We treat roofs, walls and tree crowns with water-based liquids, at present from hired lifts. We want a spraying hexacopter that our crews fly from a van and our own workshop repairs.

1. Supply 200 aircraft a year. Aim for a build cost of €3,500 each, without battery.
2. Carry 1.5 kg of liquid, filled with the aircraft standing on the ground. Spray forwards at 3 L/min and 3 bar. The pilot may aim by turning the aircraft.
3. Release the liquid at least 150 mm ahead of the rotor discs. With the pump off, it must not drip at 20° nose-down.
4. Hover for 12 minutes on one charge. Take-off mass is at most 10 kg, and full thrust at least twice the weight.
5. Use our lithium packs: 22.2 V, 16 Ah, 190 x 72 x 62 mm, 1.9 kg, with a QS8-S plug.
6. Opposite motors are 960 mm apart, to suit our racks. Ready to fly, the aircraft is at most 1.7 m long and 0.7 m high.
7. For the van, arms and rotors must fold without tools and with blades fitted into a strip no more than 250 mm wide, fore and aft. Crates then stand beside the nose.
8. Apart from the landing gear, keep everything 180 mm off the ground. Withstand landings at three times its weight with a full tank.
9. It works outdoors and in its own drift. A fault in the spraying circuit must not stop the flight.
10. We must be able to change arms, motors, legs, pump and nozzle with hand tools.

The maker is a general light-engineering firm with casting, fabrication, machining, sheet, plastics, composites and electronics suppliers, stockholders and outside finishers.

**Design reasoning**

## What the flying and landing loads ask

I budget 6.5 kg dry, but the aluminium parts bring my estimate to about 7.4 kg. With 1.5 kg of liquid I therefore size for 8.9 kg, or 87 N.

- **Hover:** 87 / 6 = 14.5 N per rotor.
- **Full thrust:** 32 N per rotor, so 6 x 32 / 87 = 2.2 times the weight.
- **Landing:** 3 x 87 = 261 N, or about 131 N per leg.
- **Energy:** 22.2 V x 16 Ah = 355 Wh. Hover at an estimated 1,100 W for 0.2 h takes 220 Wh.

## Keeping the spray ahead and the weight central

Neighbouring motors are 480 mm apart. Propellers of 17 inches (432 mm) leave 48 mm between tips; 19 inches (483 mm) would overlap. The front discs reach 632 mm ahead of the centre. The orifice sits at 831 mm, on a fixed lance of 16 x 14 mm tube.

| Choice | Taken | Rejected | Reason |
|---|---|---|---|
| Spray outlet | Fixed lance | Nozzle under the hub | Its spray would cross the rotors' downwash |
| Aiming | Turn the aircraft | Jointed lance | Adds a drive and a moving hose joint; the brief allows turning |
| Tank | Centred 60 mm behind the middle | On the tail, 190 mm behind | Emptying shifts the balance about 1.5 x 60 / 8.9 = 10 mm, against 32 mm |
| Fold | Sideways, 58° | Downwards | The motor is 424 mm from a pivot 422 mm above the ground, so it would strike the floor |
| Arm tube | Aluminium | Carbon | Carbon saves about 0.2 kg over six arms, but the pivot and pin holes would want reinforcing; cost decides |

The pump hangs behind the tank and balances the lance. The battery lies across a tray 40 mm above the hub, which leaves the underside free for the tank.

## Six arms, four of which fold

Two side arms are fixed, and the other four fold alongside them. Folding the side arms too would add pivots without narrowing the strip.

All arms are 25 x 23 mm tube. A side arm's bending peaks at its outer clamp: 32 N x 378 mm = 12.1 N m. Over a section modulus of 435 mm³ that is 28 MPa, and about three times as much at the edge of the small pin hole there. 6061-T6 carries this 84 MPa: it yields near 275 MPa, and hover's 38 MPa is below its fatigue strength of about 95 MPa.

Each folding root is bonded into a nylon block that turns on a 6 mm shoulder screw. Seven disc springs take out the play and give an estimated 2.5 N m of friction, or 6 N at the motor. Open, the tube lies in a slit 7075 clip. A hand screw bars the clip's mouth and draws its jaws shut. A bonded doubler supports the thin tube there.

## Torque at the rotors and pump

At 4,000 rpm and 80% motor efficiency, 183 W per rotor gives 183 x 0.8 / 419 = 0.35 N m, against 0.5 N m rated. Torque rises with thrust, so 32 N needs 0.35 x 32 / 14.5 = 0.77 N m, only 4% inside the 0.8 N m peak. As hover power is an estimate, a thrust stand must confirm this, or a stronger motor is needed. The motor drives its propeller directly, on two ball bearings.

The pump delivers 50 cm³/s at 3 bar, or 15 W. At 3,000 rpm that is 0.05 N m before losses, against 0.1 N m rated.

## Landing gear that leaves room for the tank

The legs lean 15° outward to a 370 mm track. At the fork's screws a hard landing gives 131 N x 99 mm = 13 N m. Two fitted screws 15 mm apart take about 870 N each. Plain legs and skids need no cross holes, so here bought carbon tube is simple to use. Rubber feet touch before the tees do.

## From tank to droplets

The tank holds about 1.57 L within its walls. Its filler turns up beside the hub, with the lip 20 mm above the tank's top. A little air stays under the roof, so the margin over 1.5 L is small: walls 0.5 mm thicker would take 0.04 L.

Three tangential slots spin the liquid into a 3 mm orifice. At 20° nose-down the liquid's head is about 0.3 m, or 0.03 bar. A sprung ball meant to open near 0.6 bar holds that back. The bowl shields the first 27 mm of spray, and a slack tether catches it if the nozzle tip comes off.

## Pieces for 200 aircraft

| Pieces | Material | Process and what it asks |
|---|---|---|
| Hub plates | 7075-T6, 2 mm | Laser-cut flat; pivot holes and standoff seats drilled in a jig |
| Payload and motor plates, centre ring, propeller caps | 6061-T6 | Laser-cut flat profiles |
| Battery tray, controller plate | Phenolic laminate | Routed, with rounded inside corners |
| Arms, lance | 6061-T6 tube | Sawn and jig-drilled |
| Clamps, motor mounts, leg brackets, mast foot | 6061-T6 | Milled; open slits and cutter radii |
| Arm clips; lock screws | 7075-T6 | Milled; turned |
| Leg forks, doublers, posts, antenna seat, tail bush | 6061-T6 | Turned; forks also milled |
| Pivot blocks, tees | PA6-GF30 | Injection moulded; straight core pulls |
| Tank | HDPE | Rotationally moulded; large radii, rim faced afterwards |
| Skid caps, tank outlet | EPDM | Moulded |
| Nozzle body; tip and swirl core | Stainless 303; brass C360 | Turned; core also milled |
| Valve spring | Stainless 304 | Coiled |
| Cone | 5052-H32 | Spun |
| Boards | FR4 | Etched and assembled; coating still to be specified |
| Pads; board film | EPDM; PET | Cut from sheet |

Flat plates and stock tube need no large tools, which serves the cost aim. So does rotational moulding, whose mould sees no injection pressure.

Motors, propellers, speed controllers, pump, flight electronics, unions and fasteners are bought.

## Leads, hoses and isolation

Full thrust draws 6 x 30 A plus about 5 A for the pump, 185 A in all. The QS8-S connector is rated at 300 A peak, and pulling it isolates everything. Each arm has its own 40 A fuse and plug. The pump has separate fuses, so its fault leaves the flight supply alive.

Arm leads run inside the tubes, with slack for folding. The flight controller sits on four 0.4 N/mm dampers. Under 47 g they ring at √(1,600 / 0.047) / 2π = 29 Hz, below the rotors' 67 Hz. An 8 x 6 mm hose runs through the lance.

## Building and repairing it

1. Build the six arms with their motors and leads.
2. Fit clips, spacers and power board to the lower plate, lay in the side arms and close the hub.
3. Slide in the folding arms, then fit pivots and locks.
4. Add electronics, tray and mast, then the lance, its nozzle tip wired to the bowl.
5. Bolt on the bonded legs, hang pump and tank, and connect the hoses.
6. Strap on the battery, check rotation and fit the propellers last.

A leg comes off as a unit with two screws. With the tip and its tethered bowl off and the hose pulled from its rear union, one screw releases the nozzle body and hose.

## Verdict against the brief

1. **Volume and cost:** the processes suit 200 a year; €3,500 isn't shown until all pieces are priced.
2. **Liquid and spray:** filling on the ground met; 1.5 L not certain within moulding tolerance. The first tanks must be weighed full, and the mould enlarged if they fall short. Flow and pressure to be tested. The ball takes about 0.6 bar of the pump's 3 bar, so 3 bar at the swirl slots needs a stronger pump.
3. **Outlet:** met, 199 mm ahead of the discs. Dripping to be tested.
4. **Flight:** mass met at an estimated 8.9 kg, though my own 6.5 kg dry budget is missed. Thrust of 2.2 times the weight and 12 minutes' hover to be tested.
5. **Battery:** met; tray and straps suit the 190 x 72 x 62 mm pack, and the socket is a QS8-S.
6. **Size:** met, with 960 mm between motors, 1.49 m length and under 0.62 m height.
7. **Folding:** the strip is met without tools, at about 190 mm wide; safe keeping of the locks is missed. Each lock takes ten turns and then lifts out, so it can be lost. Without it an arm could swing in flight, so each lock needs a lanyard to the hub, too short to reach a rotor. The model has no lanyards yet: a swivel on the turning head, slack for its 38 mm lift and an anchor clear of the folding arms have to be worked out, and that holds up release. The crew must also check that all four locks are tight before every take-off. The lance does not fold.
8. **Ground:** clearance met, at least 210 mm under the lowest hose. Landing to be tested.
9. **Weather and faults:** separate pump fusing met. Drift to be tested, since the motors are open and the boards have no housing. The power and pump boards still need a moisture-proof coating, not yet in the model, which makes them harder to repair.
10. **Repair:** met, but every arm's plug lies under the battery tray and flight controller, which come off first, a side arm requires opening the hub, a rear folding arm requires taking off the tank and payload plate, and the rear lance clamp is reached only with the tank off.

Other trade-offs remain. The pivot nut may take only 1.5 N m above its running drag, or its screw's shoulder sinks into the soft ring and flattens the springs. The battery has no protection chip, so the flight controller must watch its voltage. The tether catches the bowl but not the nozzle tip. The tip could fall on someone, so a 0.8 mm stainless wire ties it to the bowl, clear of the spray; that adds a wire to renew at each nozzle change.

design.py (build123d, millimetres) builds the pieces and their assembly, and ends with product, the parts list, where each made piece names the folder of its shop programs. Its other words: bodies: what moves as one, the first standing still; joins: how the copies of a body hold; joints: a tree, each at 0 in the pose drawn; after: joints that move first; holds_by: the pair that keeps a setting, or hand, or load; stops: copies that meet at the end of a range; springs: their two ends; cables: drawn only; order: each copy with the way it comes from, and how far; show: about six seconds of the product at work; comes_out: pulls right out; carries: the load of its use; yearly: how many are made in a year; spec: the ratings, loads, sizes and flows of such a product; drives: what moves each axis; tools: tool points with their payload; balances: it walks, flies, swims or balances; tolerances: datums, sizes and fits that matter, by piece. Part 1 of 3:

FILE: design.py
"""Spraying hexacopter: a folding 960 mm frame with a tank, a diaphragm pump and a fixed lance, for water-based liquids."""

import functools
import math

from build123d import *


LAMINATE, TUBING, ALLOY, NYLON = "phenolic laminate", "aluminium 6061-T6", "aluminium 6061-T6", "PA6-GF30"
RUBBER, STAINLESS, BRASS, STRONG_ALLOY = "rubber EPDM", "stainless steel 303", "brass C360", "aluminium 7075-T6"
ON_FLOOR = (Align.CENTER, Align.CENTER, Align.MIN)
HANGING = (Align.CENTER, Align.CENTER, Align.MAX)
M3, M3_HOLE, M4_HOLE, M5, M5_PITCH, M5_HOLE = 3, 3.4, 4.2, 5, 0.8, 5.2
SHOULDER_D, SHOULDER_HEAD, SHOULDER_THREAD, SHOULDER_NECK, REAMED = 6, (10, 4.5), 9.5, (3.9, 2.4), 6.02  # ISO 7379, and the hole that it fits
PIN_D, PIN_WALL, PIN_SLOT = 3, 0.6, 0.4  # ISO 8752
GLUE_GAP, SPIGOT_GAP = 0.2, 0.3  # on diameters: round a tube, and in its raw bore

# Rotors, anticlockwise from the lance: name, bearing of the arm, sense seen from above, bearing of the blade, sense of the fold
MOTOR_R, ARM_Z = 480, 422
ROTORS = [("front left", 30, -1, 52, 1), ("left", 90, 1, 127, 0), ("rear left", 150, -1, 98, -1),
          ("rear right", 210, 1, 148, 1), ("right", 270, -1, 130, 0), ("front right", 330, 1, 165, -1)]
FOLDING = [k for k, rotor in enumerate(ROTORS) if rotor[4]]
FIXED = [k for k, rotor in enumerate(ROTORS) if not rotor[4]]
FRONT = [0, 5]

# Hub
PLATE, HUB_GAP, PLATE_CORNER = 2, 30, 4
LOWER_Z, UPPER_Z = ARM_Z - HUB_GAP / 2 - PLATE, ARM_Z + HUB_GAP / 2
FLOOR_Z, DECK_Z = LOWER_Z + PLATE, UPPER_Z + PLATE
HUB_QUARTER = [(106, 20), (120, 29), (96, 72), (93, 88), (72, 88), (44, 107)]
HUB_WINDOW = [(38, 54), (72, 66), (44, 86)]
END_WINDOW_X, END_WINDOW, SIDE_WINDOW_Y, SIDE_WINDOW = 74, (22, 16), 79, (14, 20)
TAIL_X, TAIL_W, TAIL_ROOT_X = -200, 80, -100
SPACER_D, LANCE_CLAMP_X, SADDLE_PITCH = 6, 94, 24
RING_OUT, RING_IN, RING_T, RING_CORNER, RING_BEVEL = (112, 80), (84, 66), 3, 8, 14
BOARD_STANDOFF, LOCK_STANDOFF = (4.2, 6), (7.1, 8)  # self-clinching standoffs M3 and M5

# Arms
ARM_D, TUBE_WALL, CLAMP_PLAY, CLAMP_GAP = 25, 1, 0.05, 1  # the clamps take stock tube 25 x 23
FIXED_ROOT_R, ARM_END_R = 54, 455
CLAMP_Y, CLAMP_PITCH, CLAMP_W, CLAMP_T = (60, 98), 34, 42, 8
ROOT_PIN_L, PEG_HOLES = 6, (3.1, 3.2)  # pins set each side arm upright on the lower plate; their holes in the tube and in the plate
PIVOT_R, PIVOT_HOLE, PIVOT_TAIL, FOLD, STOP_ALONG = 56, 6.1, 10, 58, 70
# Seven disc springs, pressed from 7 to 6 mm, squeeze the block's lands between the plates with 440 N: no play, and 2.5 N m of friction at any angle
# The pivot's shoulder seats on the soft centre ring: its nut is tightened to 1.5 N m over the drag of its insert, and no more
PIVOT_L, DISC_SPRING, DISC_SPRINGS = 40, (12.5, 6.2, 0.7), 7
STACK_L = PIVOT_L - HUB_GAP - 2 * PLATE
BLOCK_D, BLOCK_L, BLOCK_PAD, BLOCK_RELIEF, BLOCK_LANDS, BLOCK_LIP = 30, 30, 14, 0.3, (5, 8), (20, 1.5)
FOLDING_ROOT_R = PIVOT_R - PIVOT_TAIL + BLOCK_LIP[1]
CLIP_R, CLIP_T, CLIP_BACK, CLIP_JAW, CLIP_SCREWS, CLIP_PLAY = 110, 12, 31, 23, (-17.5, -26.5), 0.05
CLIP_RELIEF, CLIP_THREAD = (5.5, 14), 9  # width and reach of the slots that let the jaws flex
DOUBLER_BORE, DOUBLER_L = 18, 24
LOCK_D, LOCK_HEAD, LOCK_RELIEF, LOCK_CHAMFER, LOCK_HOLES = 8, (24, 6), (3.9, 1.5), 0.5, (8.2, 8.4)
LOCK_SHOULDER = 3.5  # over the lower plate: finger-tight, the jaws grip with about 430 N; it seats at 800 N, when they have closed by 1 mm
LOCK_RING, LOCK_COLLAR, LOCK_GROOVE, SQUEEZE = (9, 2), 10, (9.2, 1.1), 0.2  # O-rings are squeezed by a fifth of their cord
LOCK_Y = ARM_D / 2 + CLIP_PLAY + LOCK_D / 2
LOCK_GRIP = HUB_GAP + PLATE
LOCK_L = LOCK_GRIP + LOCK_RING[1] * (1 - SQUEEZE)
LEAD_HOLE_R, LEAD_HOLE_D, GROMMET, LEAD_SIDE = 389, 12, (16, 8, 2), 2.35
SLACK_FROM, SLACK_WAVES, SLACK_PITCH, SLACK_HEIGHT = 150, 6, 35, 8.5  # 20 mm of spare lead, of which folding draws 17

# Motor mount, about the point where the arm's axis meets the motor's
MOUNT_BACK, MOUNT_FRONT, MOUNT_WAIST, MOUNT_EAR_H, MOUNT_H, MOUNT_RIDGE = -68, -22, 30, 24, 29, 18
MOUNT_SCREW_X, MOUNT_SCREW_Y, MOUNT_BOSS_D, MOUNT_BLEND, MOUNT_SLIT_END = (-63.5, -35), 17, 9, 3.2, -27
SEAT_W, SEAT_NOSE, SEAT_CORNERS, SEAT_LOW, SEAT_TOP, SEAT_WINDOW, SEAT_SCREW = 48, 28, (8, 16), -5, 4, 36, 16
MOTOR_PLATE, MOTOR_PLATE_CORNER, MOTOR_PCD, SHAFT_HOLE, PHASE_SLOT = 42, 6, 25, 10, 11.5  # the standard outrunner base, four M3 on a 25 circle
MOUNT_PIN_X, MOUNT_PIN_L = -32, 28  # sets the thrust axis upright
MOTOR_Z = SEAT_TOP + PLATE

# Outrunner 5008, heights from its mounting face
BASE_D, BASE_H, BELL_D, BELL_FROM, BELL_TO, PROP_SEAT_Z, PROP_SEAT_D = 32, 11, 56, 16, 31, 37, 20
STATOR_D, STATOR_FROM, STACK, TEETH, POLES, AIR_GAP, STEM_D, STEM_H = 50, 19, 8, 12, 14, 0.4, 13, 29
SHAFT_D, BEARING, BEARING_Z, PROP_PITCH, TAPPED = 4, (9, 4), (2.5, 25), 12, 5.5
PHASE_X, PHASE_PITCH = -8.5, 2.8

# Propeller 17 x 5.5 inch: radius, chord, blade angle, thickness
BLADE = [(7, 18, 0, 3.2), (16, 19, 3, 3.6), (30, 23, 14, 4), (52, 39, 21, 4), (78, 50, 19, 3.6), (110, 45, 14, 3),
         (150, 35, 10, 2.4), (185, 25, 8, 1.8), (206, 17, 7, 1.3), (216, 9, 6, 0.9)]
PROP_HUB, PROP_CAP = (26, 4), (21, 1.5)  # the standard seat: a 4 mm pilot between two M3 screws

# Speed controller under the mount, and its ties
ESC, ESC_X, ESC_EDGE, ESC_TIE_X = (64, 26, 12), -48, 4, (-54, -45)
ESC_Z = -MOUNT_H / 2 - ESC[2] / 2
TIE_W, TIE_T, TIE_HEAD = 2.5, 1, (4.6, 5, 3.6)

# Landing gear; lengths along a leg run from the skid's axis
SKID_D, SKID_L, TRACK, LEAN = 16, 440, 370, 15
CAP_D, CAP_L, CAP_END, CAP_GRIP, CAP_GROOVES = 26, 35, 5, 0.8, (9.5, 17.5, 25.5)
SKID_Z = CAP_D / 2
LEG_FROM, LEG_TO = 10, 364
TEE_D, TEE_HEEL, TEE_TOP, TEE_BORE, TEE_DRAFT = 30, 10.5, 36, 23, 0.15  # the heel is round about the skid, 2.5 clear of the floor
FORK_D, FORK_FROM, FORK_TO, FORK_FLATS, FORK_SLOT_FROM, FORK_BOLTS, FORK_BOLT_L = 30, 337, 396, 27, 367, (375, 390), 25
LUG, LUG_Y, LUG_PLAY, BRACKET, BRACKET_T = (10, 20, 35), 85, 0.1, (44, 48), 5
BRACKET_Y = sum(CLAMP_Y) / 2

# Battery and tray
POST_H, POST_FLATS, POST_THREAD, TRAY, TRAY_T, TRAY_X, PAD_T = 40, 6, 9, (86, 170), 3, 8, 2
BATTERY, BATTERY_EDGE, BATTERY_CAP = (72, 190, 62), 3, 4
TRAY_Z = DECK_Z + POST_H
BATTERY_Z = TRAY_Z + TRAY_T + PAD_T
BATTERY_PAD, SUNK_HEAD = (64, 150), 6.7
BALANCE_PLUG, BALANCE_AT = (5, 20, 8), (80, 14)  # JST XH, seven poles, on the side of the pack
STRAP_W, STRAP_T, STRAP_Y, BUCKLE_DROP, STRAP_TAIL = 20, 1.2, 44, 16, 22  # 279 round pack and tray, and 110 folded back over the top
# The battery's QS8-S: the socket overhangs the centre ring, so that its leads drop to the board with no edge near them
SOCKET_X, SOCKET_PITCH, SOCKET_BODY, SOCKET_SHOE, SOCKET_RISE = -76, 30, (5, 35), (23, 39), 5
PLUG_W, PLUG_H, PLUG_L, PLUG_NOSE, PLUG_WALL, POLE_PITCH = 35, 16, 26, 14, 1.5, 18
PLUG_GRIP = 0.06
XT60, XT60_NOSE, XT60_PINS, XT60_BASE, XT60_PLUG = (15.8, 8.1), (13.6, 5.9, 7.6), (7.2, 4.3, 3), 8, 20.4

# Electronics
VOLTS = 22.2
# Four hollow balls of 0.4 N/mm under 47 g ring at 29 Hz, and pass a quarter of the rotors' 67 Hz and a twentieth of the blades' 133 Hz
DAMPER_D, DAMPER_H, DAMPER_WALL, DAMPER_NECK, DAMPER_BORE, DAMPER_FLANGE = 12, 12, 0.7, 6.5, 4, (8, 1.2)
DAMPER_AT, FC_PLATE, FC = (19, 47), (52, 108), (46, 34, 16)
POWER_MODULE, POWER_MODULE_X = (22, 38, 9), 72
FC_PLATE_Z = DECK_Z + DAMPER_H
BOARD_T, BOARD_HOLE, BOARD_LIFT, BOARD_CORNER = 1.6, 3.2, BOARD_STANDOFF[1] - PLATE, 4
POWER_BOARD, POWER_HOLE, INSULATOR_T = (68, 48), (29, 19), 0.5  # unplugged, it lifts out through the centre ring
PUMP_BOARD, PUMP_HOLE, PUMP_BOARD_X = (56, 60), (23, 25), -146
BOARD_TOP = FLOOR_Z + BOARD_LIFT + BOARD_T
ARM_SOCKET_X, ARM_SOCKET_Y, ARM_LEAD_SIDE = (18, 4, -10), 15, 5.2
BATTERY_PAD_X, BATTERY_HOLE, XT60_HOLE, FEED_SOCKET_AT, MODULE_SOCKET_AT = -24, 4.4, 4.5, (-28.5, 0), (28.5, 9)
FEED_PLUG_AT, PUMP_PLUG_AT, SIGNAL_PLUG_AT = (22, -4), (-8, 22), (8, -23)
RECEIVER, RECEIVER_X = (20, 44, 12), -187
MAST_D, MAST_FROM, MAST_TO, DISC = 4, 442, 600, (50, 12)
ANTENNA_LEAD_D, MAST_TIE_Z = 4, (495, 560)
FOOT, FOOT_STEM, ANTENNA_SEAT = (12, 34, 3), (10, 17), (30, 2, 8, 6)

# Payload plate, tank and pump
PAYLOAD_Z = LOWER_Z - HUB_GAP - PLATE
PAYLOAD_POSTS = [(x, side * y) for x, y in ((-33, 80), (-82, 80), (-191, 32)) for side in (1, -1)]
TANK, TANK_X, TANK_TOP_R, TANK_BOTTOM_R, TANK_END_R, TANK_WALL = (90, 186, 116), -60, 18, 38, 15, 2.5
TANK_PAD = (50, 130, 2)
TANK_Z = PAYLOAD_Z - TANK_PAD[2] - TANK[2] / 2
# The filler leaves the top of the end wall and turns up through the payload plate, beside the hub; its lip is 20 above the tank. Neck finish 38-400
NECK_D, NECK_Z, NECK_BEND, NECK_Y, NECK_TOP, NECK_THREAD, NECK_PITCH, NECK_BORE, NECK_STOCK = 35, 37, 20, 130, 78, 10, 4.23, 28, 1
NECK_CREST, NECK_BEAD, NECK_START, CAP_PLAY = 37.2, (2.1, 0.9), 2.6, 0.15  # the thread's diameter, its width at root and crest, and its upper end under the rim
NECK_BLEND, NECK_HOLE, TONGUE_W, STRAP_SLOT, KEY_HOLE = 3, 38, 54, (3.5, 9), 7
OUTLET_AT, OUTLET_HOLE, OUTLET_D, OUTLET_H, OUTLET_GRIP = (19, 3), 15, 22, 7, 0.4
BAND_Z, BAND_W, BAND_T, SLING_Y, NECK_STRAP_Y, NECK_STRAP_W = 36, 8, 1, -55, 101, 4.8
PAYLOAD_W, PAYLOAD_HALF, PAYLOAD_FRONT = TANK[0] + 2 * BAND_T, 88, -26
PUMP_X, PUMP_Z, PUMP_MOTOR, PUMP_HEAD, PUMP_SWITCH = -184, 345, (42, 72), (49, 44, 42), (35, 32, 30)
PUMP_FEET, PORT_X, PORT_REACH, PORT_D = ((12, 58), 30), -38, 38, 14
ARMATURE = (28, 36, 5)
OUTLET = (TANK_X + OUTLET_AT[0], -TANK[1] / 2, TANK_Z + OUTLET_AT[1])

# Hoses: the corners that they round, and where the unions and the strainer lie and point
HOSE_D, HOSE_BORE, HOSE_GRIP, PUSH_IN, UNION, COLLET, STRAINER = 8, 6, 0.2, 12, (16, 34), (11, 5), (13, 22)
INLET_UNION, LOOP_UNION = ((-224, -111, 342), (1, -2, 0)), ((-326, 20, 300), (9, -4, 19))
STRAINER_AT = ((TANK_X, 36, TANK_Z - TANK[2] / 2 + 10), (0, 1, 0))
SUCTION_BOW, LOOP = (-110, -204, 321), [(-207, 74, 284), (-234, 60, 237), (-282, 44, 216), (-322, 30, 238)]

# Lance and nozzle; lengths in the nozzle run from the lance's front end
LANCE_D, LANCE_BACK, LANCE_FRONT, LANCE_DROP = 16, -185, 806, 13
LANCE_Z = LOWER_Z - LANCE_DROP
SADDLE_W, SADDLE_CAP_X = 32, LANCE_CLAMP_X + CLAMP_T
LANCE_TIE_X, CORD_D, SLEEVE_TO = (227, 324, 452, 563, 688), 4, 760
CONE_D, CONE_L, CONE_T, CONE_FLAT, CONE_KNEE, STAY_AT, STAY_HOLE = 100, 48, 1, 20, (40, 24), 26, 2.5
TIP_WIRE_D, TIP_WIRE_HOLE, TIP_WIRE_AT, CONE_WIRE_X = 0.8, 1, (7.6, 8), 3  # the wire from tip to cone passes through a corner of the tip's hexagon and two of four small holes in the cone; the pair opposite is spare
BARB, BARB_RIDGE = (6.3, 14), (6.8, 4)  # for hose 8 x 6
SPIGOT_D, SPIGOT_L, COLLAR_L = LANCE_D - 2 * TUBE_WALL - SPIGOT_GAP, 20, 4
KEEPER, KEEPER_HOLE, KEEPER_THREAD, KEEPER_AT = (2.5, 0.45, 3), 2.8, 2.7, -10  # one screw M2.5 x 3 keeps the nozzle in the lance
NOZZLE_THREAD, NOZZLE_L, NOZZLE_BORE, NOZZLE_NOSE = 12, 21, 3.5, (10.7, 2.5)  # thread M12 x 1
CHAMBER_D, SEAT_AT, BALL_D, BALL_LIFT, NOZZLE_RELIEF = 8.5, 7, 6, 2, (10.7, 2)
TIP_FLATS, TIP_L, TIP_RECESS, ORIFICE, NOZZLE_RING, TAIL_BUSH = 16, 20, (7.1, 0.5), 3, (8, 1.5), (3, 10, 8.5)
# Three tangential slots spin the liquid into the orifice: a hollow cone of about 65 degrees, 3 L/min at 3 bar from the pump
CORE_D, CORE_L, CORE_STEM, SWIRL_D, SWIRL_SLOTS, SWIRL_SLOT, SWIRL_OFFSET, FLUTE_AT = 7, 4, (4.4, 4.25), 5, 3, (1.5, 2.5), 1.7, 3
TIP_FROM, TIP_FLOOR = COLLAR_L + CONE_T, NOZZLE_L + NOZZLE_RING[1] * (1 - SQUEEZE)
TIP_THREAD_L = TIP_FLOOR - TIP_FROM - 1.6
CORE_FROM = TIP_FLOOR + TIP_RECESS[1] - CORE_L
BALL_Z = SEAT_AT + math.sqrt(BALL_D ** 2 - NOZZLE_BORE ** 2) / 2
SPRING_D, SPRING_WIRE, SPRING_FREE = 5.5, 0.4, 9.5
SPRING_FROM = BALL_Z + math.sqrt((BALL_D / 2) ** 2 - (SPRING_D / 2 - SPRING_WIRE) ** 2)
SPRING_L = CORE_FROM - SPRING_FROM


def polar(radius, angle, side=0):
    """A point at that radius and bearing, moved sideways to the left."""
    c, s = math.cos(math.radians(angle)), math.sin(math.radians(angle))
    return radius * c - side * s, radius * s + side * c


def four(x, y):
    return [(x, y), (-x, y), (-x, -y), (x, -y)]


def pair(x, y):
    return [(x, y), (x, -y)]


def on_leg(length):
    """Where a point of the leg's axis lies, sideways and in height."""
    return TRACK / 2 - length * math.sin(math.radians(LEAN)), SKID_Z + length * math.cos(math.radians(LEAN))


PIVOTS = [polar(PIVOT_R, ROTORS[k][1]) for k in FOLDING]
STOPS = [tuple(p + q for p, q in zip(pivot, polar(STOP_ALONG, ROTORS[k][1] + ROTORS[k][4] * FOLD, ROTORS[k][4] * (ARM_D + SPACER_D) / 2))) for k, pivot in zip(FOLDING, PIVOTS)]
CLIP_HOLES = [polar(CLIP_R, ROTORS[k][1], ROTORS[k][4] * y) for k in FOLDING for y in CLIP_SCREWS]
LOCKS = [polar(CLIP_R, ROTORS[k][1], ROTORS[k][4] * LOCK_Y) for k in FOLDING]
POSTS, OUTER_CLAMP_HOLES = four(CLAMP_PITCH / 2, CLAMP_Y[0]), four(CLAMP_PITCH / 2, CLAMP_Y[1])
LANCE_HOLES = pair(LANCE_CLAMP_X, SADDLE_PITCH / 2) + pair(-LANCE_CLAMP_X, SADDLE_PITCH / 2)
HUB_HOLES = STOPS + CLIP_HOLES + POSTS + OUTER_CLAMP_HOLES + LANCE_HOLES
ROOT_PINS = [(0, side * y) for side in (1, -1) for y in CLAMP_Y]
BOARD_HOLES = four(*POWER_HOLE) + [(PUMP_BOARD_X + x, y) for x, y in four(*PUMP_HOLE)]
SOCKET_HOLES = pair(SOCKET_X, SOCKET_PITCH / 2)
PUMP_HOLES = [(PUMP_X + x, side * PUMP_FEET[1]) for x in PUMP_FEET[0] for side in (1, -1)]
MOUNT_HOLES = [place for x in MOUNT_SCREW_X for place in pair(x, MOUNT_SCREW_Y)]
MOTOR_HOLES = [polar(MOTOR_PCD / 2, 45 + 90 * k) for k in range(4)]
PROP_HOLES = [(PROP_PITCH / 2, 0), (-PROP_PITCH / 2, 0)]
BRACKET_HOLES, LUG_HOLES = four(CLAMP_PITCH / 2, BRACKET_Y - CLAMP_Y[0]), [(y - BRACKET_Y, z - LOWER_Z) for y, z in map(on_leg, FORK_BOLTS)]
HEAD_SCREWS, SWITCH_SCREWS = four(PUMP_HEAD[1] / 2 - 5, PUMP_HEAD[2] / 2 - 5), [(9, 0), (-9, 0)]
CORD_HOLE = (-21, -13)
# On the power board: the battery's plus and minus; each arm's socket, and its two pins with the plus toward the middle
BATTERY_PADS = pair(BATTERY_PAD_X, -POLE_PITCH / 2)
ARM_SOCKETS = [(x, ARM_SOCKET_Y) for x in ARM_SOCKET_X] + [(x, -ARM_SOCKET_Y) for x in ARM_SOCKET_X[::-1]]
ARM_PINS = [[(x, y + side * math.copysign(XT60_PINS[0] / 2, y)) for side in (-1, 1)] for x, y in ARM_SOCKETS]


# Hub

def hub_outline(tail):
    """The plan of a hub plate with its lightening windows."""
    with BuildSketch() as plan:
        half = HUB_QUARTER + [(-x, y) for x, y in HUB_QUARTER[::-1]]
        Polygon(*half, *[(x, -y) for x, y in half[::-1]], align=None)
        if tail:
            with Locations(((TAIL_X + TAIL_ROOT_X) / 2, 0)):
                Rectangle(TAIL_ROOT_X - TAIL_X, TAIL_W)
        for sx, sy in four(1, 1):
            Polygon(*[(sx * x, sy * y) for x, y in HUB_WINDOW][::sx * sy], align=None, mode=Mode.SUBTRACT)
        with Locations((END_WINDOW_X, 0), (-END_WINDOW_X, 0)):
            Rectangle(*END_WINDOW, mode=Mode.SUBTRACT)
        with Locations(*pair(0, SIDE_WINDOW_Y)):
            Rectangle(*SIDE_WINDOW, mode=Mode.SUBTRACT)
        fillet(plan.vertices(), PLATE_CORNER)
    return plan.sketch


def ring_opening():
    with BuildSketch() as opening:
        Rectangle(*RING_IN)
        chamfer(opening.vertices(), RING_BEVEL)
        fillet(opening.vertices(), PLATE_CORNER)
    return opening.sketch


def make_lower_plate():
    with BuildPart() as plate:
        extrude(hub_outline(tail=True), PLATE)
        with Locations(*HUB_HOLES, *PAYLOAD_POSTS):
            Hole(M3_HOLE / 2)
        with Locations(*BOARD_HOLES):
            Hole(BOARD_STANDOFF[0] / 2)
        with Locations(*LOCKS):
            Hole(LOCK_STANDOFF[0] / 2)
        with Locations(*PIVOTS):
            Hole(PIVOT_HOLE / 2)
        with Locations(*ROOT_PINS):
            Hole(PEG_HOLES[1] / 2)
    return plate.part


def make_upper_plate():
    with BuildPart() as plate:
        extrude(hub_outline(tail=False), PLATE)
        extrude(ring_opening(), PLATE, mode=Mode.SUBTRACT)
        with Locations(*HUB_HOLES):
            Hole(M3_HOLE / 2)
        with Locations(*SOCKET_HOLES):
            Hole(BOARD_STANDOFF[0] / 2)
        with Locations(*LOCKS):
            Hole(LOCK_HOLES[1] / 2)
        with Locations(*PIVOTS):
            Hole(PIVOT_HOLE / 2)
        with Locations(*four(*DAMPER_AT)):
            Hole(DAMPER_NECK / 2)
    return plate.part


def make_centre_ring():
    with BuildPart() as ring:
        with BuildSketch():
            RectangleRounded(*RING_OUT, RING_CORNER)
        extrude(amount=RING_T)
        extrude(ring_opening(), RING_T, mode=Mode.SUBTRACT)
        with Locations(*PIVOTS):
            Hole(M5_HOLE / 2)
    return ring.part


def half_clamp(bore, width, height, pitch, *holes):
    """Half of a split clamp, with a pair of each of the holes; the tube runs along z, the flat back lies at y = height."""
    with BuildPart() as half:
        with BuildSketch():
            with Locations((0, (height + CLAMP_GAP / 2) / 2)):
                RectangleRounded(width, height - CLAMP_GAP / 2, 1)
            Circle((bore + CLAMP_PLAY) / 2, mode=Mode.SUBTRACT)
        extrude(amount=len(holes) * CLAMP_T / 2, both=True)
        for k, d in enumerate(holes):
            with Locations(Plane.XZ.shift_origin((0, 0, (k - (len(holes) - 1) / 2) * CLAMP_T))):
                with Locations((pitch / 2, 0), (-pitch / 2, 0)):
                    Hole(d / 2)
    return half.part


def make_root_clamp():
    """The lower halves carry a pin in the middle hole."""
    with BuildPart() as half:
        add(half_clamp(ARM_D, CLAMP_W, HUB_GAP / 2, CLAMP_PITCH, M3_HOLE))
        with Locations(Plane.XZ):
            Hole(PIN_D / 2)
    return half.part


def make_lance_saddle():
    """Two screws draw it up under the hub; the tapped pair takes the cap."""
    return half_clamp(LANCE_D, SADDLE_W, LANCE_DROP, SADDLE_PITCH, M3_HOLE, M3)


def make_saddle_cap():
    return half_clamp(LANCE_D, SADDLE_W, LANCE_DROP, SADDLE_PITCH, M3_HOLE)


def block_room():
    """The pivot block's socket for the arm, with its lead-in. A lip stops the tube and keeps the leads off its edge."""
    socket, mouth, lip, floor = (ARM_D + GLUE_GAP) / 2, BLOCK_L - PIVOT_TAIL, BLOCK_LIP[0] / 2, BLOCK_LIP[1] - PIVOT_TAIL
    with BuildPart() as room:
        with BuildSketch():
            Polygon((-PIVOT_TAIL, 0), (mouth, 0), (mouth, socket + 0.8), (mouth - 0.5, socket + 0.3), (floor, socket), (floor, lip), (-PIVOT_TAIL, lip), align=None)
        revolve(axis=Axis.X)
    return room.part


def make_pivot_block():
    """A sleeve on the arm's root; the pivot is z. It rubs on the plates by a land at each end of its pads."""
    tail, nose = BLOCK_LANDS
    with BuildPart() as block:
        with BuildSketch(Plane.YZ.offset(-PIVOT_TAIL)):
            Circle(BLOCK_D / 2)
            Rectangle(BLOCK_PAD, HUB_GAP)
            Rectangle(2 * BLOCK_D, HUB_GAP - 2 * BLOCK_RELIEF, mode=Mode.INTERSECT)
        extrude(amount=BLOCK_L)
        with BuildSketch(Plane.XY.offset(HUB_GAP / 2 - BLOCK_RELIEF)):
            for middle, length in ((tail / 2, tail), (BLOCK_L - nose / 2, nose)):
                with Locations((middle - PIVOT_TAIL, 0)):
                    Rectangle(length, BLOCK_PAD)
        lands = extrude(amount=BLOCK_RELIEF, taper=45)
        mirror(lands, Plane.XY)
        add(block_room(), mode=Mode.SUBTRACT)
        Hole((SHOULDER_D + GLUE_GAP) / 2)
    return block.part


def make_arm_clip():
    """A slit clamp that takes the arm from +y; the arm runs along x. The lock screw passes through the tips of its jaws and draws them onto the tube."""
    seat, (relief, reach) = ARM_D / 2 + CLIP_PLAY, CLIP_RELIEF
    with BuildPart() as clip:
        with BuildSketch(Plane.YZ) as side:
            with Locations(((CLIP_JAW - CLIP_BACK) / 2, 0)):
                Rectangle(CLIP_JAW + CLIP_BACK, HUB_GAP)
            with Locations((CLIP_JAW, 0)):
                SlotCenterToCenter(2 * CLIP_JAW, 2 * seat, mode=Mode.SUBTRACT)
            with Locations(*pair(0, seat - relief / 2)):
                SlotOverall(2 * reach, relief, mode=Mode.SUBTRACT)
            chamfer(side.vertices().group_by(Axis.X)[-1].sort_by(Axis.Y)[1:3], 1)
        extrude(amount=CLIP_T / 2, both=True)
        with Locations(*[(0, y, end * (HUB_GAP - CLIP_THREAD) / 2) for y in CLIP_SCREWS for end in (1, -1)]):
            Cylinder(M3 / 2, CLIP_THREAD, mode=Mode.SUBTRACT)
        with Locations((0, LOCK_Y)):
            Hole(M5_HOLE / 2)
            Cylinder(LOCK_HOLES[0] / 2, HUB_GAP, align=ON_FLOOR, mode=Mode.SUBTRACT)
    return clip.part


def lock_outline():
    """Radius and height round the lock screw, from its tip to the top of its head; z = 0 on the lower plate."""
    tip, (neck, relief), (head, high), (root, groove), c = -LOCK_STANDOFF[1], LOCK_RELIEF, LOCK_HEAD, LOCK_GROOVE, LOCK_CHAMFER
    return [(M5 / 2 - c, tip), (M5 / 2, tip + c), (M5 / 2, LOCK_SHOULDER - relief), (neck / 2, LOCK_SHOULDER - relief), (neck / 2, LOCK_SHOULDER),
            (LOCK_D / 2 - c, LOCK_SHOULDER), (LOCK_D / 2, LOCK_SHOULDER + c), (LOCK_D / 2, LOCK_GRIP), (LOCK_COLLAR / 2, LOCK_GRIP), (LOCK_COLLAR / 2, LOCK_L - groove),
            (root / 2, LOCK_L - groove), (root / 2, LOCK_L), (head / 2 - c, LOCK_L), (head / 2, LOCK_L + c), (head / 2, LOCK_L + high)]


def make_lock_screw():
    """A knurled screw that draws plates and clip shut on the arm, and bars the clip's mouth. An O-ring, captive in the collar's groove, keeps it from shaking loose."""
    with BuildPart() as lock:
        with BuildSketch(Plane.XZ):
            Polygon((0, -LOCK_STANDOFF[1]), *lock_outline(), (0, LOCK_L + LOCK_HEAD[1]), align=None)
        revolve(axis=Axis.Z)
    return lock.part


def tube(diameter, length):
    with BuildPart() as stock:
        with BuildSketch():
            Circle(diameter / 2)
            Circle(diameter / 2 - TUBE_WALL, mode=Mode.SUBTRACT)
        extrude(amount=length)
    return stock.part


def arm(root):
    """An arm along x, from its root's radius to the motor mount, with the lead hole in its underside and the hole for the mount's pin."""
    with BuildPart() as piece:
        with Locations(Plane.YZ.offset(root)):
            add(tube(ARM_D, ARM_END_R - root))
        with Locations((LEAD_HOLE_R, 0, 0)):
            Cylinder(LEAD_HOLE_D / 2, ARM_D, align=HANGING, mode=Mode.SUBTRACT)
        with Locations((MOTOR_R + MOUNT_PIN_X, 0, 0)):
            Hole(PIN_D / 2)
    return piece.part


def make_fixed_arm():
    with BuildPart() as piece:
        add(arm(FIXED_ROOT_R))
        with Locations(*[(r, 0, 0) for r in CLAMP_Y]):
            Cylinder(PEG_HOLES[0] / 2, ARM_D, align=HANGING, mode=Mode.SUBTRACT)
    return piece.part


def make_folding_arm():
    with BuildPart() as piece:
        add(arm(FOLDING_ROOT_R))
        with Locations((PIVOT_R, 0, 0)):
            Hole(REAMED / 2)
    return piece.part


def make_arm_doubler():
    """Bonded into a folding arm where the clip and the lock screw bear on its thin wall"""
    with BuildPart() as doubler:
        Cylinder((ARM_D - SPIGOT_GAP) / 2 - TUBE_WALL, DOUBLER_L, align=ON_FLOOR)
        chamfer(doubler.edges().sort_by(Axis.Z)[-1], 0.5)
        Hole(DOUBLER_BORE / 2)
    return doubler.part


def make_grommet():
    """Bent to the underside of the arm, about the arm's axis"""
    flange, bore, thick = GROMMET
    bend = ARM_D / 2 - TUBE_WALL - thick / 2
    with BuildPart() as grommet:
        with BuildSketch(Plane.YZ):
            Circle(ARM_D / 2 + thick)
            Circle(ARM_D / 2, mode=Mode.SUBTRACT)
            Circle(ARM_D / 2 - TUBE_WALL)
        extrude(amount=flange, both=True)
        with BuildSketch():
            Ellipse(flange / 2, bend * math.sin(flange / 2 / bend))
        extrude(amount=-ARM_D, mode=Mode.INTERSECT)
        Cylinder(LEAD_HOLE_D / 2, ARM_D / 2, align=HANGING)
        Cylinder(ARM_D / 2 - TUBE_WALL - thick, 2 * flange, rotation=(0, 90, 0), mode=Mode.SUBTRACT)
        Hole(bore / 2)
    return grommet.part


# Rotor heads

def mount_plan(with_seat):
    """The clamp with its four screw bosses, and the motor's seat ahead of it."""
    with BuildSketch() as plan:
        if with_seat:
            with Locations(((MOUNT_FRONT + SEAT_NOSE) / 2, 0)):
                Rectangle(SEAT_NOSE - MOUNT_FRONT, SEAT_W)
            fillet(plan.vertices().group_by(Axis.X)[0], SEAT_CORNERS[0])
            fillet(plan.vertices().group_by(Axis.X)[-1], SEAT_CORNERS[1])
        with Locations(((MOUNT_BACK + MOUNT_FRONT) / 2, 0)):
            Rectangle(MOUNT_FRONT - MOUNT_BACK, MOUNT_WAIST)
        with Locations(*[(x, 0) for x in MOUNT_SCREW_X]):
            SlotCenterToCenter(2 * MOUNT_SCREW_Y, MOUNT_BOSS_D, rotation=90)
        offset(amount=MOUNT_BLEND)
        offset(amount=-MOUNT_BLEND)  # leaves the cutter's radius in the inside corners
    return plan.sketch


def make_motor_mount():
    with BuildPart() as mount:
        extrude(mount_plan(with_seat=False), MOUNT_EAR_H / 2, both=True)
        extrude(mount_plan(with_seat=True), SEAT_TOP, dir=(0, 0, 1))
        extrude(mount_plan(with_seat=True), -SEAT_LOW, dir=(0, 0, -1))
        with Locations(((MOUNT_BACK + MOUNT_FRONT) / 2, 0, 0)):
            Box(MOUNT_FRONT - MOUNT_BACK, MOUNT_RIDGE, MOUNT_H)
        Hole(SEAT_WINDOW / 2)
        with Locations(Plane((MOUNT_BACK, 0, 0), z_dir=(-1, 0, 0))):
            CounterSinkHole((ARM_D + CLAMP_PLAY) / 2, ARM_D / 2 + 0.5, ARM_END_R - MOTOR_R - MOUNT_BACK, 90)
        with Locations(((MOUNT_BACK + MOUNT_SLIT_END) / 2, 0, 0)):
            Box(MOUNT_SLIT_END - MOUNT_BACK, SEAT_W, CLAMP_GAP, mode=Mode.SUBTRACT)
        with Locations(*MOUNT_HOLES, *four(SEAT_SCREW, SEAT_SCREW)):
            Hole(M3 / 2)
        with Locations(*MOUNT_HOLES):
            Cylinder(M3_HOLE / 2, MOUNT_H, align=ON_FLOOR, mode=Mode.SUBTRACT)
        with Locations((MOUNT_PIN_X, 0)):
            Hole(PIN_D / 2)
    return mount.part


def make_motor_plate():
    with BuildPart() as plate:
        with BuildSketch():
            RectangleRounded(MOTOR_PLATE, MOTOR_PLATE, MOTOR_PLATE_CORNER)
            with Locations(((SHAFT_HOLE / 2 - PHASE_SLOT) / 2, 0)):
                RectangleRounded(SHAFT_HOLE / 2 + PHASE_SLOT, SHAFT_HOLE, 2, mode=Mode.SUBTRACT)  # for the shaft's clip and the phase leads
        extrude(amount=PLATE)
        with Locations(*MOTOR_HOLES, *four(SEAT_SCREW, SEAT_SCREW)):
            Hole(M3_HOLE / 2)
    return plate.part


def make_motor_base():
    with BuildPart() as base:
        Cylinder(BASE_D / 2, BASE_H, align=ON_FLOOR)
        chamfer(base.edges().sort_by(Axis.Z)[-1], 2)
        Cylinder(STEM_D / 2, STEM_H, align=ON_FLOOR)
        Hole(BEARING[0] / 2 - 1)
        Cylinder(BEARING[0] / 2, BEARING_Z[0] + BEARING[1], align=ON_FLOOR, mode=Mode.SUBTRACT)
        with Locations((0, 0, BEARING_Z[1])):
            Cylinder(BEARING[0] / 2, BEARING[1], align=ON_FLOOR, mode=Mode.SUBTRACT)
        with Locations(*MOTOR_HOLES):
            Cylinder(M3 / 2, TAPPED, align=ON_FLOOR, mode=Mode.SUBTRACT)
        with Locations((PHASE_X, 0)):
            Box(3.2, 3.3 * PHASE_PITCH, BASE_H, align=ON_FLOOR, mode=Mode.SUBTRACT)
    return base.part


def make_motor_windings():
    """The laminated stator with a coil on each of its teeth."""
    with BuildPart() as stator:
        with BuildSketch(Plane.XY.offset(STATOR_FROM)):
            Circle(STATOR_D / 2)
            with PolarLocations(STATOR_D / 2, TEETH, 180 / TEETH):
                Rectangle(STATOR_D / 2, 1.2, mode=Mode.SUBTRACT)
            Circle(STEM_D / 2, mode=Mode.SUBTRACT)
        extrude(amount=STACK)
        with BuildSketch(Plane.XY.offset(STATOR_FROM - 2.5)):
            with PolarLocations(STATOR_D * 0.37, TEETH):
                Rectangle(STATOR_D * 0.18, STATOR_D * 0.12)
        extrude(amount=STACK + 5)
    return stator.part


def make_motor_bearing():
    with BuildPart() as bearing:
        Cylinder(BEARING[0] / 2, BEARING[1], align=ON_FLOOR)
        Hole(SHAFT_D / 2)
    return bearing.part


def make_motor_bell():
    """The steel ring with its magnets, under a spoked cover that carries the propeller's seat."""
    inside = STATOR_D / 2 + AIR_GAP
    with BuildPart() as bell:
        with BuildSketch(Plane.XZ):
            Polygon((inside, BELL_FROM), (BELL_D / 2, BELL_FROM), (BELL_D / 2, BELL_TO), (BELL_D / 2 - 1.5, BELL_TO + 1), (PROP_SEAT_D / 2, BELL_TO + 2),
                    (PROP_SEAT_D / 2, PROP_SEAT_Z), (SHAFT_D / 2, PROP_SEAT_Z), (SHAFT_D / 2, BELL_TO - 1), (inside, BELL_TO - 1), align=None)
        revolve(axis=Axis.Z)
        with BuildSketch(Plane.XY.offset(BELL_FROM)):
            with PolarLocations(inside, POLES):
                Rectangle(3, 1.5)  # gaps between the magnets
        extrude(amount=STACK + 4, mode=Mode.SUBTRACT)
        with BuildSketch(Plane.XY.offset(BELL_TO - 1)):
            Circle(inside - 1.5)
            Circle(PROP_SEAT_D / 2 + 2, mode=Mode.SUBTRACT)
            with PolarLocations(BELL_D / 4, 6):
                Rectangle(BELL_D / 2, 4, mode=Mode.SUBTRACT)
        extrude(amount=4, mode=Mode.SUBTRACT)
        with Locations(*[(x, y, PROP_SEAT_Z) for x, y in PROP_HOLES]):
            Cylinder(M3 / 2, TAPPED, align=HANGING, mode=Mode.SUBTRACT)
    return bell.part


def make_motor_shaft():
    """With the clip that holds it under the lower bearing."""
    with BuildPart() as shaft:
        with Locations((0, 0, 0.5)):
            Cylinder(SHAFT_D / 2, PROP_SEAT_Z + PROP_HUB[1] + PROP_CAP[1] + 1, align=ON_FLOOR)
        chamfer(shaft.edges().filter_by(GeomType.CIRCLE), 0.4)
        with Locations((0, 0, BEARING_Z[0])):
            Cylinder(SHAFT_D / 2 + 1, 0.6, align=HANGING)
    return shaft.part


def blade_section(radius, chord, angle, thick):
    """A cambered aerofoil across x, with its leading edge toward +y."""
    with BuildSketch(Plane.YZ.offset(radius).shift_origin((radius, 0, PROP_HUB[1] / 2))) as section:
        nose, camber = chord * (0.5 if radius < 20 else 0.42), chord * (0 if radius < 20 else 0.03)
        stations = ((0, 0), (0.06, 0.66), (0.3, 1), (0.65, 0.68), (1, 0.12))
        back = [(nose - chord * s, camber * 4 * s * (1 - s) + thick * h / 2) for s, h in stations]
        face = [(nose - chord * s, camber * 4 * s * (1 - s) - thick * h / 2) for s, h in stations]
        back, face = ([polar(u, angle, v) for u, v in side] for side in (back, face))
        with BuildLine():
            Spline(*back)
            Line(back[-1], face[-1])
            Spline(*face[::-1])
        make_face()
    return section.sketch


@functools.cache
def make_propeller_ccw():
    with BuildPart() as propeller:
        blade = loft([blade_section(*row) for row in BLADE])
        add(blade.rotate(Axis.Z, 180))
        Cylinder(PROP_HUB[0] / 2, PROP_HUB[1], align=ON_FLOOR)
        Hole(SHAFT_D / 2 + 0.02)
        with Locations(*PROP_HOLES):
            Hole(M3_HOLE / 2)
    return propeller.part


def make_propeller_cw():
    with BuildPart() as propeller:
        mirror(make_propeller_ccw(), Plane.XZ)
    return propeller.part


def make_propeller_cap():
    with BuildPart() as cap:
        Cylinder(PROP_CAP[0] / 2, PROP_CAP[1], align=ON_FLOOR)
        Hole(M4_HOLE / 2)
        with Locations(*PROP_HOLES):
            Hole(M3_HOLE / 2)
    return cap.part


def make_speed_controller():
    with BuildPart() as controller:
        with BuildSketch(Plane.YZ):
            RectangleRounded(ESC[1], ESC[2], ESC_EDGE)
        extrude(amount=ESC[0] / 2, both=True)
        chamfer(controller.faces().filter_by(Axis.X).edges(), 2)
    return controller.part


def tie(corners, radius, head_at, head_turn):
    """A cable tie along x, drawn tight round a rounded polygon."""
    with BuildPart() as strap:
        with BuildSketch(Plane.YZ):
            with BuildSketch(mode=Mode.PRIVATE) as core:
                Polygon(*corners, align=None)
            offset(core.sketch, radius + TIE_T)
            add(offset(core.sketch, radius, mode=Mode.PRIVATE), mode=Mode.SUBTRACT)
        extrude(amount=TIE_W / 2, both=True)
        with Locations(Location((0, *head_at), (head_turn, 0, 0))):
            Box(*TIE_HEAD, align=ON_FLOOR)
    return strap.part


def make_controller_tie():
    edge = 0.02
    side = [(ESC[1] / 2 - 2.3, ESC_Z - ESC[2] / 2), (ESC[1] / 2, ESC_Z - ESC[2] / 2 + 2.3), (MOUNT_WAIST / 2, -MOUNT_EAR_H / 2), (MOUNT_WAIST / 2, MOUNT_EAR_H / 2), (MOUNT_RIDGE / 2, MOUNT_H / 2)]
    return tie(side + [(-y, z) for y, z in side[::-1]], edge, (0, ESC_Z - ESC[2] / 2 - TIE_T / 2), 180)


# Landing gear

def make_leg_bracket():
    """A flange under the hub with a lug for the leg's fork; the origin lies on the hub's underside."""
    with BuildPart() as bracket:
        with BuildSketch():
            RectangleRounded(*BRACKET, PLATE_CORNER)
        extrude(amount=-BRACKET_T)
        with BuildSketch():
            with Locations((0, LUG_Y - BRACKET_Y)):
                RectangleRounded(LUG[0], LUG[1], 2)
        extrude(amount=-LUG[2])
        with Locations(*BRACKET_HOLES):
            Hole(M3_HOLE / 2)
        with Locations(Plane.YZ):
            with Locations(*LUG_HOLES):
                Hole(REAMED / 2)
    return bracket.part


def make_leg_fork():
    """A socket for the leg's top, slotted for the bracket's lug and fixed to it by two fitted screws; z runs along the leg from the socket's mouth."""
    length = FORK_TO - FORK_FROM
    with BuildPart() as fork:
        Cylinder(FORK_D / 2, length, align=ON_FLOOR)
        chamfer(fork.edges().filter_by(GeomType.CIRCLE), 1)
        with Locations(Plane(origin=(0, 0, 0), z_dir=(0, 0, -1))):
            CounterSinkHole((ARM_D + GLUE_GAP) / 2, ARM_D / 2 + 0.5, LEG_TO - FORK_FROM, 90)
        with Locations((0, 0, FORK_SLOT_FROM - FORK_FROM)):
            Box(LUG[0] + LUG_PLAY, FORK_D, length, align=ON_FLOOR, mode=Mode.SUBTRACT)
            with Locations((FORK_FLATS, 0), (-FORK_FLATS, 0)):
                Box(FORK_FLATS, FORK_D, length, align=ON_FLOOR, mode=Mode.SUBTRACT)
        with Locations(Plane.YZ):
            with Locations(*[(0, s - FORK_FROM) for s in FORK_BOLTS]):
                Hole(REAMED / 2)
    return fork.part


def make_leg():
    return tube(ARM_D, LEG_TO - LEG_FROM)


def tee_side(heel, half):
    """The tee seen along the skid: round about it, then widening to the leg's socket."""
    touch = polar(heel, math.degrees(math.atan2(LEG_FROM, half) - math.acos(heel / math.hypot(half, LEG_FROM))))
    with BuildSketch(Plane.YZ) as side:
        with BuildLine():
            ThreePointArc((-touch[0], touch[1]), (0, -heel), touch)
            Polyline(touch, (half, LEG_FROM), (half, 2 * TEE_TOP), (-half, 2 * TEE_TOP), (-half, LEG_FROM), (-touch[0], touch[1]))
        make_face()
    return side.sketch


def tee_room():
    """The leg's socket, and the hollow from there down to the skid."""
    socket = (ARM_D + GLUE_GAP) / 2
    with BuildPart() as room:
        with BuildSketch(Plane.XZ):
            Polygon((0, 0), (TEE_BORE / 2 - 0.2, 0), (TEE_BORE / 2, LEG_FROM), (socket, LEG_FROM), (socket + 0.25, TEE_TOP), (0, TEE_TOP), align=None)
        revolve(axis=Axis.Z)
        extrude(tee_side(SKID_D / 2 - 0.5, socket + 0.5), TEE_D, both=True, mode=Mode.INTERSECT)
    return room.part


def skid_room():
    """Half of the skid's hole, toward +x; it widens to its mouth."""
    with BuildPart() as room:
        with Locations(Plane.YZ):
            Cone((SKID_D + GLUE_GAP) / 2, (SKID_D + GLUE_GAP) / 2 + 2 * TEE_DRAFT, TEE_D, align=ON_FLOOR)
    return room.part


def make_tee():
    """A cup on the leg's foot, z along the leg; the skid passes through its round heel along x."""
    with BuildPart() as tee:
        with Locations((0, 0, TEE_TOP)):
            Cylinder(TEE_D / 2, TEE_TOP + TEE_D, align=HANGING)
        extrude(tee_side(TEE_HEEL, TEE_D / 2 + 0.5), TEE_D, both=True, mode=Mode.INTERSECT)
        add(tee_room(), mode=Mode.SUBTRACT)
        with PolarLocations(0, 2):
            add(skid_room(), mode=Mode.SUBTRACT)
    return tee.part


def make_skid():
    with BuildPart() as skid:
        with Locations(Plane.YZ.offset(-SKID_L / 2)):
            add(tube(SKID_D, SKID_L))
    return skid.part


def make_skid_cap():
    """A ribbed rubber foot; z runs from its mouth."""
    with BuildPart() as cap:
        Cylinder(CAP_D / 2, CAP_L, align=ON_FLOOR)
        fillet(cap.edges().sort_by(Axis.Z)[-1], 5)
        fillet(cap.edges().sort_by(Axis.Z)[0], 3)
        with Locations(*[(0, 0, z) for z in CAP_GROOVES]):
            Torus(CAP_D / 2 + 0.8, 1.5, mode=Mode.SUBTRACT)
        Cylinder((SKID_D - CAP_GRIP) / 2, CAP_L - CAP_END, align=ON_FLOOR, mode=Mode.SUBTRACT)
    return cap.part


# Battery and electronics

def make_battery_post():
    """Hexagonal, since it is the nut of an inner root clamp and takes a spanner."""
    with BuildPart() as post:
        with BuildSketch():
            RegularPolygon(POST_FLATS / 2, 6, major_radius=False)
        extrude(amount=POST_H)
        Cylinder(M3 / 2, POST_THREAD, align=ON_FLOOR, mode=Mode.SUBTRACT)
        with Locations((0, 0, POST_H)):
            Cylinder(M3 / 2, POST_THREAD, align=HANGING, mode=Mode.SUBTRACT)
    return post.part


def make_battery_tray():
    with BuildPart() as tray:
        with BuildSketch() as plan:
            with Locations((TRAY_X, 0)):
                Rectangle(*TRAY)
                with Locations(*four(BATTERY[0] / 2 + STRAP_W / 2, STRAP_Y)):
                    Rectangle(STRAP_W, STRAP_W + 4, mode=Mode.SUBTRACT)
            fillet(plan.vertices(), 2)
        extrude(amount=TRAY_T)
        with Locations(*[(x, y, TRAY_T) for x, y in POSTS]):
            CounterSinkHole(M3_HOLE / 2, SUNK_HEAD / 2, counter_sink_angle=90)
    return tray.part


def pad(width, length, thick):
    with BuildPart() as foam:
        with BuildSketch():
            RectangleRounded(width, length, PLATE_CORNER)
        extrude(amount=thick)
    return foam.part


def make_battery_pad():
    """It covers the heads of the tray's screws, and peels off to reach them."""
    return pad(*BATTERY_PAD, PAD_T)


def make_battery():
    with BuildPart() as pack:
        with BuildSketch(Plane.XZ):
            RectangleRounded(BATTERY[0], BATTERY[2], BATTERY_EDGE)
        extrude(amount=BATTERY[1] / 2 - BATTERY_CAP, both=True)
    return pack.part


def make_battery_end():
    """The guard plate over the cells' ends, with a hook-and-loop patch; it faces -y."""
    with BuildPart() as guard:
        with BuildSketch(Plane.XZ):
            RectangleRounded(BATTERY[0], BATTERY[2], BATTERY_EDGE)
        extrude(amount=BATTERY_CAP)
        chamfer(guard.faces().sort_by(Axis.Y)[0].edges(), 1)
        with BuildSketch(Plane.XZ.offset(BATTERY_CAP)):
            RectangleRounded(54, 44, 6)
        extrude(amount=1.5)
        with BuildSketch(Plane.XZ.offset(BATTERY_CAP)):
            RectangleRounded(28, 28, 1)
        extrude(amount=2.5)
    return guard.part


def make_balance_plug():
    """It lies with its back, x = 0, on the pack."""
    thick, wide, high = BALANCE_PLUG
    with BuildPart() as plug:
        Box(thick, wide, high, align=(Align.MIN, Align.CENTER, Align.CENTER))
        with Locations(*pair(thick, wide / 2 - 3)):
            Box(1.4, 1.2, high)
    return plug.part


def make_battery_strap():
    """Round the battery and its tray, through the buckle and back over the top; the origin lies under the tray."""
    high = TRAY_T + PAD_T + BATTERY[2]
    with BuildPart() as strap:
        with BuildSketch(Plane.XZ) as loop:
            with Locations((0, high / 2)):
                Rectangle(BATTERY[0], high)
            inside = fillet(loop.vertices().group_by(Axis.Y)[-1], BATTERY_EDGE)
            offset(amount=2 * STRAP_T)
            for side, drop in ((1, BUCKLE_DROP), (-1, STRAP_TAIL)):
                with Locations((side * BATTERY[0] / 2, high - drop)):
                    Rectangle(BATTERY[0], high, align=(Align.CENTER, Align.MAX), mode=Mode.SUBTRACT)
            add(offset(inside, STRAP_T, mode=Mode.PRIVATE))
            add(inside, mode=Mode.SUBTRACT)
        extrude(amount=STRAP_W / 2, both=True)
        with BuildSketch(Plane.YZ.offset(BATTERY[0] / 2 + STRAP_T)):
            with Locations((0, high - BUCKLE_DROP)):
                RectangleRounded(STRAP_W + 6, 20, 4)  # buckle
                Rectangle(STRAP_W - 2, 8, mode=Mode.SUBTRACT)
        extrude(amount=3)
    return strap.part


def plug_plane(x):
    return Plane.YZ.offset(x).shift_origin((x, 0, SOCKET_RISE + PLUG_H / 2))

def make_power_socket():
    """The fixed half of a QS8-S on its shoe; the origin lies between its screws, and its mouth faces -x."""
    mouth, end = SOCKET_BODY
    with BuildPart() as socket:
        with BuildSketch():
            with Locations((SOCKET_SHOE[0] / 2 - mouth, 0)):
                RectangleRounded(*SOCKET_SHOE, 3)
        extrude(amount=PLATE)
        with Locations(*pair(0, SOCKET_PITCH / 2)):
            Hole(M3_HOLE / 2)
        with Locations((SOCKET_SHOE[0] / 2, 0)):
            Box(SOCKET_SHOE[0] - 2 * mouth, PLUG_W - 10, SOCKET_RISE, align=ON_FLOOR)
        with BuildSketch(plug_plane(mouth)):
            RectangleRounded(PLUG_W, PLUG_H, 4)
        extrude(amount=end - mouth)
        with BuildSketch(plug_plane(mouth)):
            RectangleRounded(PLUG_W - 2 * PLUG_WALL, PLUG_H - 2 * PLUG_WALL, 2.5)
        extrude(amount=PLUG_NOSE, mode=Mode.SUBTRACT)
    return socket.part


def make_battery_plug():
    mouth = SOCKET_BODY[0]
    with BuildPart() as plug:
        with BuildSketch(plug_plane(mouth)):
            RectangleRounded(PLUG_W - 2 * PLUG_WALL + PLUG_GRIP, PLUG_H - 2 * PLUG_WALL + PLUG_GRIP, 2.5)
        extrude(amount=PLUG_NOSE)
        with BuildSketch(plug_plane(mouth)):
            RectangleRounded(PLUG_W, PLUG_H, 4)
        extrude(amount=-PLUG_L)
    return plug.part


def keyed(length, width):
    """The outline of an XT60, with the corners cut at its minus end, +x."""
    with BuildSketch() as outline:
        Rectangle(length, width)
        chamfer(outline.vertices().group_by(Axis.X)[-1], width / 3)
    return outline.sketch


def make_arm_socket():
    """It stands on the power board, z = 0."""
    pitch, pin, reach = XT60_PINS
    with BuildPart() as socket:
        extrude(keyed(*XT60), XT60_BASE)
        extrude(keyed(*XT60_NOSE[:2]), XT60_BASE + XT60_NOSE[2])
        with Locations((pitch / 2, 0), (-pitch / 2, 0)):
            Cylinder(pin / 2, reach, align=HANGING)
    return socket.part


def make_arm_plug():
    """With the boot that leads its wires out sideways; the origin lies in its mouth."""
    with BuildPart() as plug:
        extrude(keyed(*XT60), XT60_PLUG)
        chamfer(plug.edges().group_by(Axis.Z)[-1], 0.6)
        extrude(keyed(XT60_NOSE[0] - PLUG_GRIP, XT60_NOSE[1] - PLUG_GRIP), XT60_NOSE[2], mode=Mode.SUBTRACT)
    return plug.part


def board(size, hole):
    with BuildPart() as laminate:
        with BuildSketch():
            RectangleRounded(*size, BOARD_CORNER)
        extrude(amount=BOARD_T)
        with Locations(*four(*hole)):
            Hole(BOARD_HOLE / 2)
    return laminate.part


def make_power_board():
    with BuildPart() as laminate:
        add(board(POWER_BOARD, POWER_HOLE))
        with Locations(*BATTERY_PADS):
            Hole(BATTERY_HOLE / 2)
        with Locations(*[pin for pins in ARM_PINS for pin in pins]):
            Hole(XT60_HOLE / 2)
    return laminate.part


def make_board_insulator():
    """A film between the power board's solder side and the lower plate."""
    with BuildPart() as film:
        add(pad(*POWER_BOARD, INSULATOR_T))
        with Locations(*four(*POWER_HOLE)):
            Hole(BOARD_STANDOFF[0] / 2 + 0.4)
    return film.part


def make_pump_board():
    return board(PUMP_BOARD, PUMP_HOLE)


def make_damper():
    """A thin hollow ball, with a groove at each end that snaps into a plate; z = 0 on the upper plate."""
    flange, thick = DAMPER_FLANGE
    with BuildPart() as damper:
        with Locations((0, 0, DAMPER_H / 2)):
            Cylinder(DAMPER_NECK / 2, DAMPER_H + 2 * PLATE)
            Sphere(DAMPER_D / 2)
            with Locations(*[(0, 0, end * z) for end in (1, -1) for z in ((DAMPER_H - thick) / 2, (DAMPER_H + thick) / 2 + PLATE)]):
                Cylinder(flange / 2, thick)
            Sphere(DAMPER_D / 2 - DAMPER_WALL, mode=Mode.SUBTRACT)
        Hole(DAMPER_BORE / 2)
    return damper.part


def make_controller_plate():
    with BuildPart() as plate:
        with BuildSketch():
            RectangleRounded(*FC_PLATE, PLATE_CORNER)
        extrude(amount=PLATE)
        with Locations(*four(*DAMPER_AT)):
            Hole(DAMPER_NECK / 2)
    return plate.part


def cased_board(size, sockets):
    """A small plastic case with a row of pin sockets in its ends."""
    with BuildPart() as case:
        with BuildSketch():
            RectangleRounded(size[0], size[1], 3)
        extrude(amount=size[2])
        chamfer(case.edges().group_by(Axis.Z)[-1], 1.2)
        with Locations(*[(end * size[0] / 2, 0, size[2] / 2) for end in sockets]):
            Box(2, size[1] - 7, size[2] - 5, mode=Mode.SUBTRACT)
    return case.part


def make_flight_controller():
    return cased_board(FC, (1, -1))


def make_power_module():
    """A potted block; its feed comes up through the window under it."""
    with BuildPart() as module:
        add(pad(*POWER_MODULE))
        chamfer(module.edges().group_by(Axis.Z)[-1], 1)
    return module.part


def make_receiver():
    return cased_board(RECEIVER, (-1,))


def make_mast_foot():
    with BuildPart() as foot:
        with BuildSketch():
            SlotOverall(FOOT[1], FOOT[0], rotation=90)
        extrude(amount=FOOT[2])
        Cylinder(FOOT_STEM[0] / 2, FOOT_STEM[1], align=ON_FLOOR)
        with Locations((0, 0, FOOT_STEM[1])):
            Hole((MAST_D + GLUE_GAP) / 2, DECK_Z + FOOT_STEM[1] - MAST_FROM)
        with Locations(*pair(0, SADDLE_PITCH / 2)):
            Hole(M3_HOLE / 2)
    return foot.part


def make_mast():
    with BuildPart() as mast:
        Cylinder(MAST_D / 2, MAST_TO - MAST_FROM, align=ON_FLOOR)
    return mast.part


def make_antenna_seat():
    """The origin is the mast's top."""
    across, thick, stem, deep = ANTENNA_SEAT
    with BuildPart() as seat:
        Cylinder(across / 2, thick, align=ON_FLOOR)
        Cylinder(stem / 2, deep, align=HANGING)
        Cylinder((MAST_D + GLUE_GAP) / 2, deep, align=HANGING, mode=Mode.SUBTRACT)
    return seat.part


def make_antenna():
    with BuildPart() as disc:
        Cylinder(DISC[0] / 2, DISC[1], align=ON_FLOOR)
        fillet(disc.edges().sort_by(Axis.Z)[-1], 3)
        fillet(disc.edges().sort_by(Axis.Z)[0], 1.5)
    return disc.part


# Tank and pump

def make_payload_plate():
    """Its tongue closes round the tank's filler and so keeps the tank from sliding; the neck strap runs through two closed slots."""
    back, front = TANK_X - PAYLOAD_W / 2, TANK_X + PAYLOAD_W / 2
    side = [(front, 68), (PAYLOAD_FRONT, 68), (PAYLOAD_FRONT, PAYLOAD_HALF), (back + 12, PAYLOAD_HALF), (back, PAYLOAD_HALF - 14), (back, TAIL_W / 2), (TAIL_X, TAIL_W / 2)]
    with BuildPart() as plate:
        with BuildSketch() as plan:
            Polygon(*side, *[(x, -y) for x, y in side[::-1]], align=None)
            with Locations((TANK_X, NECK_Y)):
                Rectangle(TONGUE_W, NECK_Y - PAYLOAD_HALF, align=(Align.CENTER, Align.MAX))
            with Locations((PUMP_X + 35, 0)):
                Rectangle(44, 34, mode=Mode.SUBTRACT)
            fillet([corner for corner in plan.vertices() if corner.Y < NECK_Y - 1], 2.5)
            with Locations((TANK_X, NECK_Y)):
                Circle(TONGUE_W / 2)
                Circle(NECK_HOLE / 2, mode=Mode.SUBTRACT)
            with Locations(*[(TANK_X + side * (NECK_D + STRAP_SLOT[0]) / 2, NECK_STRAP_Y) for side in (1, -1)]):
                SlotOverall(STRAP_SLOT[1], STRAP_SLOT[0], rotation=90, mode=Mode.SUBTRACT)
        extrude(amount=PLATE)
        with Locations(*PAYLOAD_POSTS, *PUMP_HOLES):
            Hole(M3_HOLE / 2)
        with Locations(*pair(-SADDLE_CAP_X, SADDLE_PITCH / 2)):
            Hole(KEY_HOLE / 2)  # with the tank off, a key reaches the rear saddle's screws, and the lance draws out forward
        with Locations(CORD_HOLE):
            Hole(CORD_D / 2 + 0.25)
    return plate.part


def make_tank_pad():
    return pad(*TANK_PAD)


def tank_body(wall):
    """The tank as moulded, about its middle and less a wall; it lies along y, with its filler at +y."""
    with BuildPart() as body:
        with BuildSketch(Plane.XZ) as section:
            Rectangle(TANK[0] - 2 * wall, TANK[2] - 2 * wall)
            fillet(section.vertices().group_by(Axis.Y)[0], TANK_BOTTOM_R - wall)
            fillet(section.vertices().group_by(Axis.Y)[-1], TANK_TOP_R - wall)
        extrude(amount=TANK[1] / 2 - wall, both=True)
        fillet(body.faces().filter_by(Axis.Y).edges(), TANK_END_R - wall)
        with BuildLine(Plane.YZ) as path:
            FilletPolyline((TANK[1] / 4, NECK_Z), (NECK_Y, NECK_Z), (NECK_Y, NECK_TOP + NECK_STOCK - wall), radius=NECK_BEND)
        with BuildSketch(Plane.XZ.offset(-TANK[1] / 4)):
            with Locations((0, NECK_Z)):
                Circle(NECK_D / 2 - wall)
        sweep(path=path.wire())
        fillet([edge for edge in body.edges(Select.NEW) if edge.center().Y < TANK[1] / 2 + 1], NECK_BLEND + wall)
    return body.part
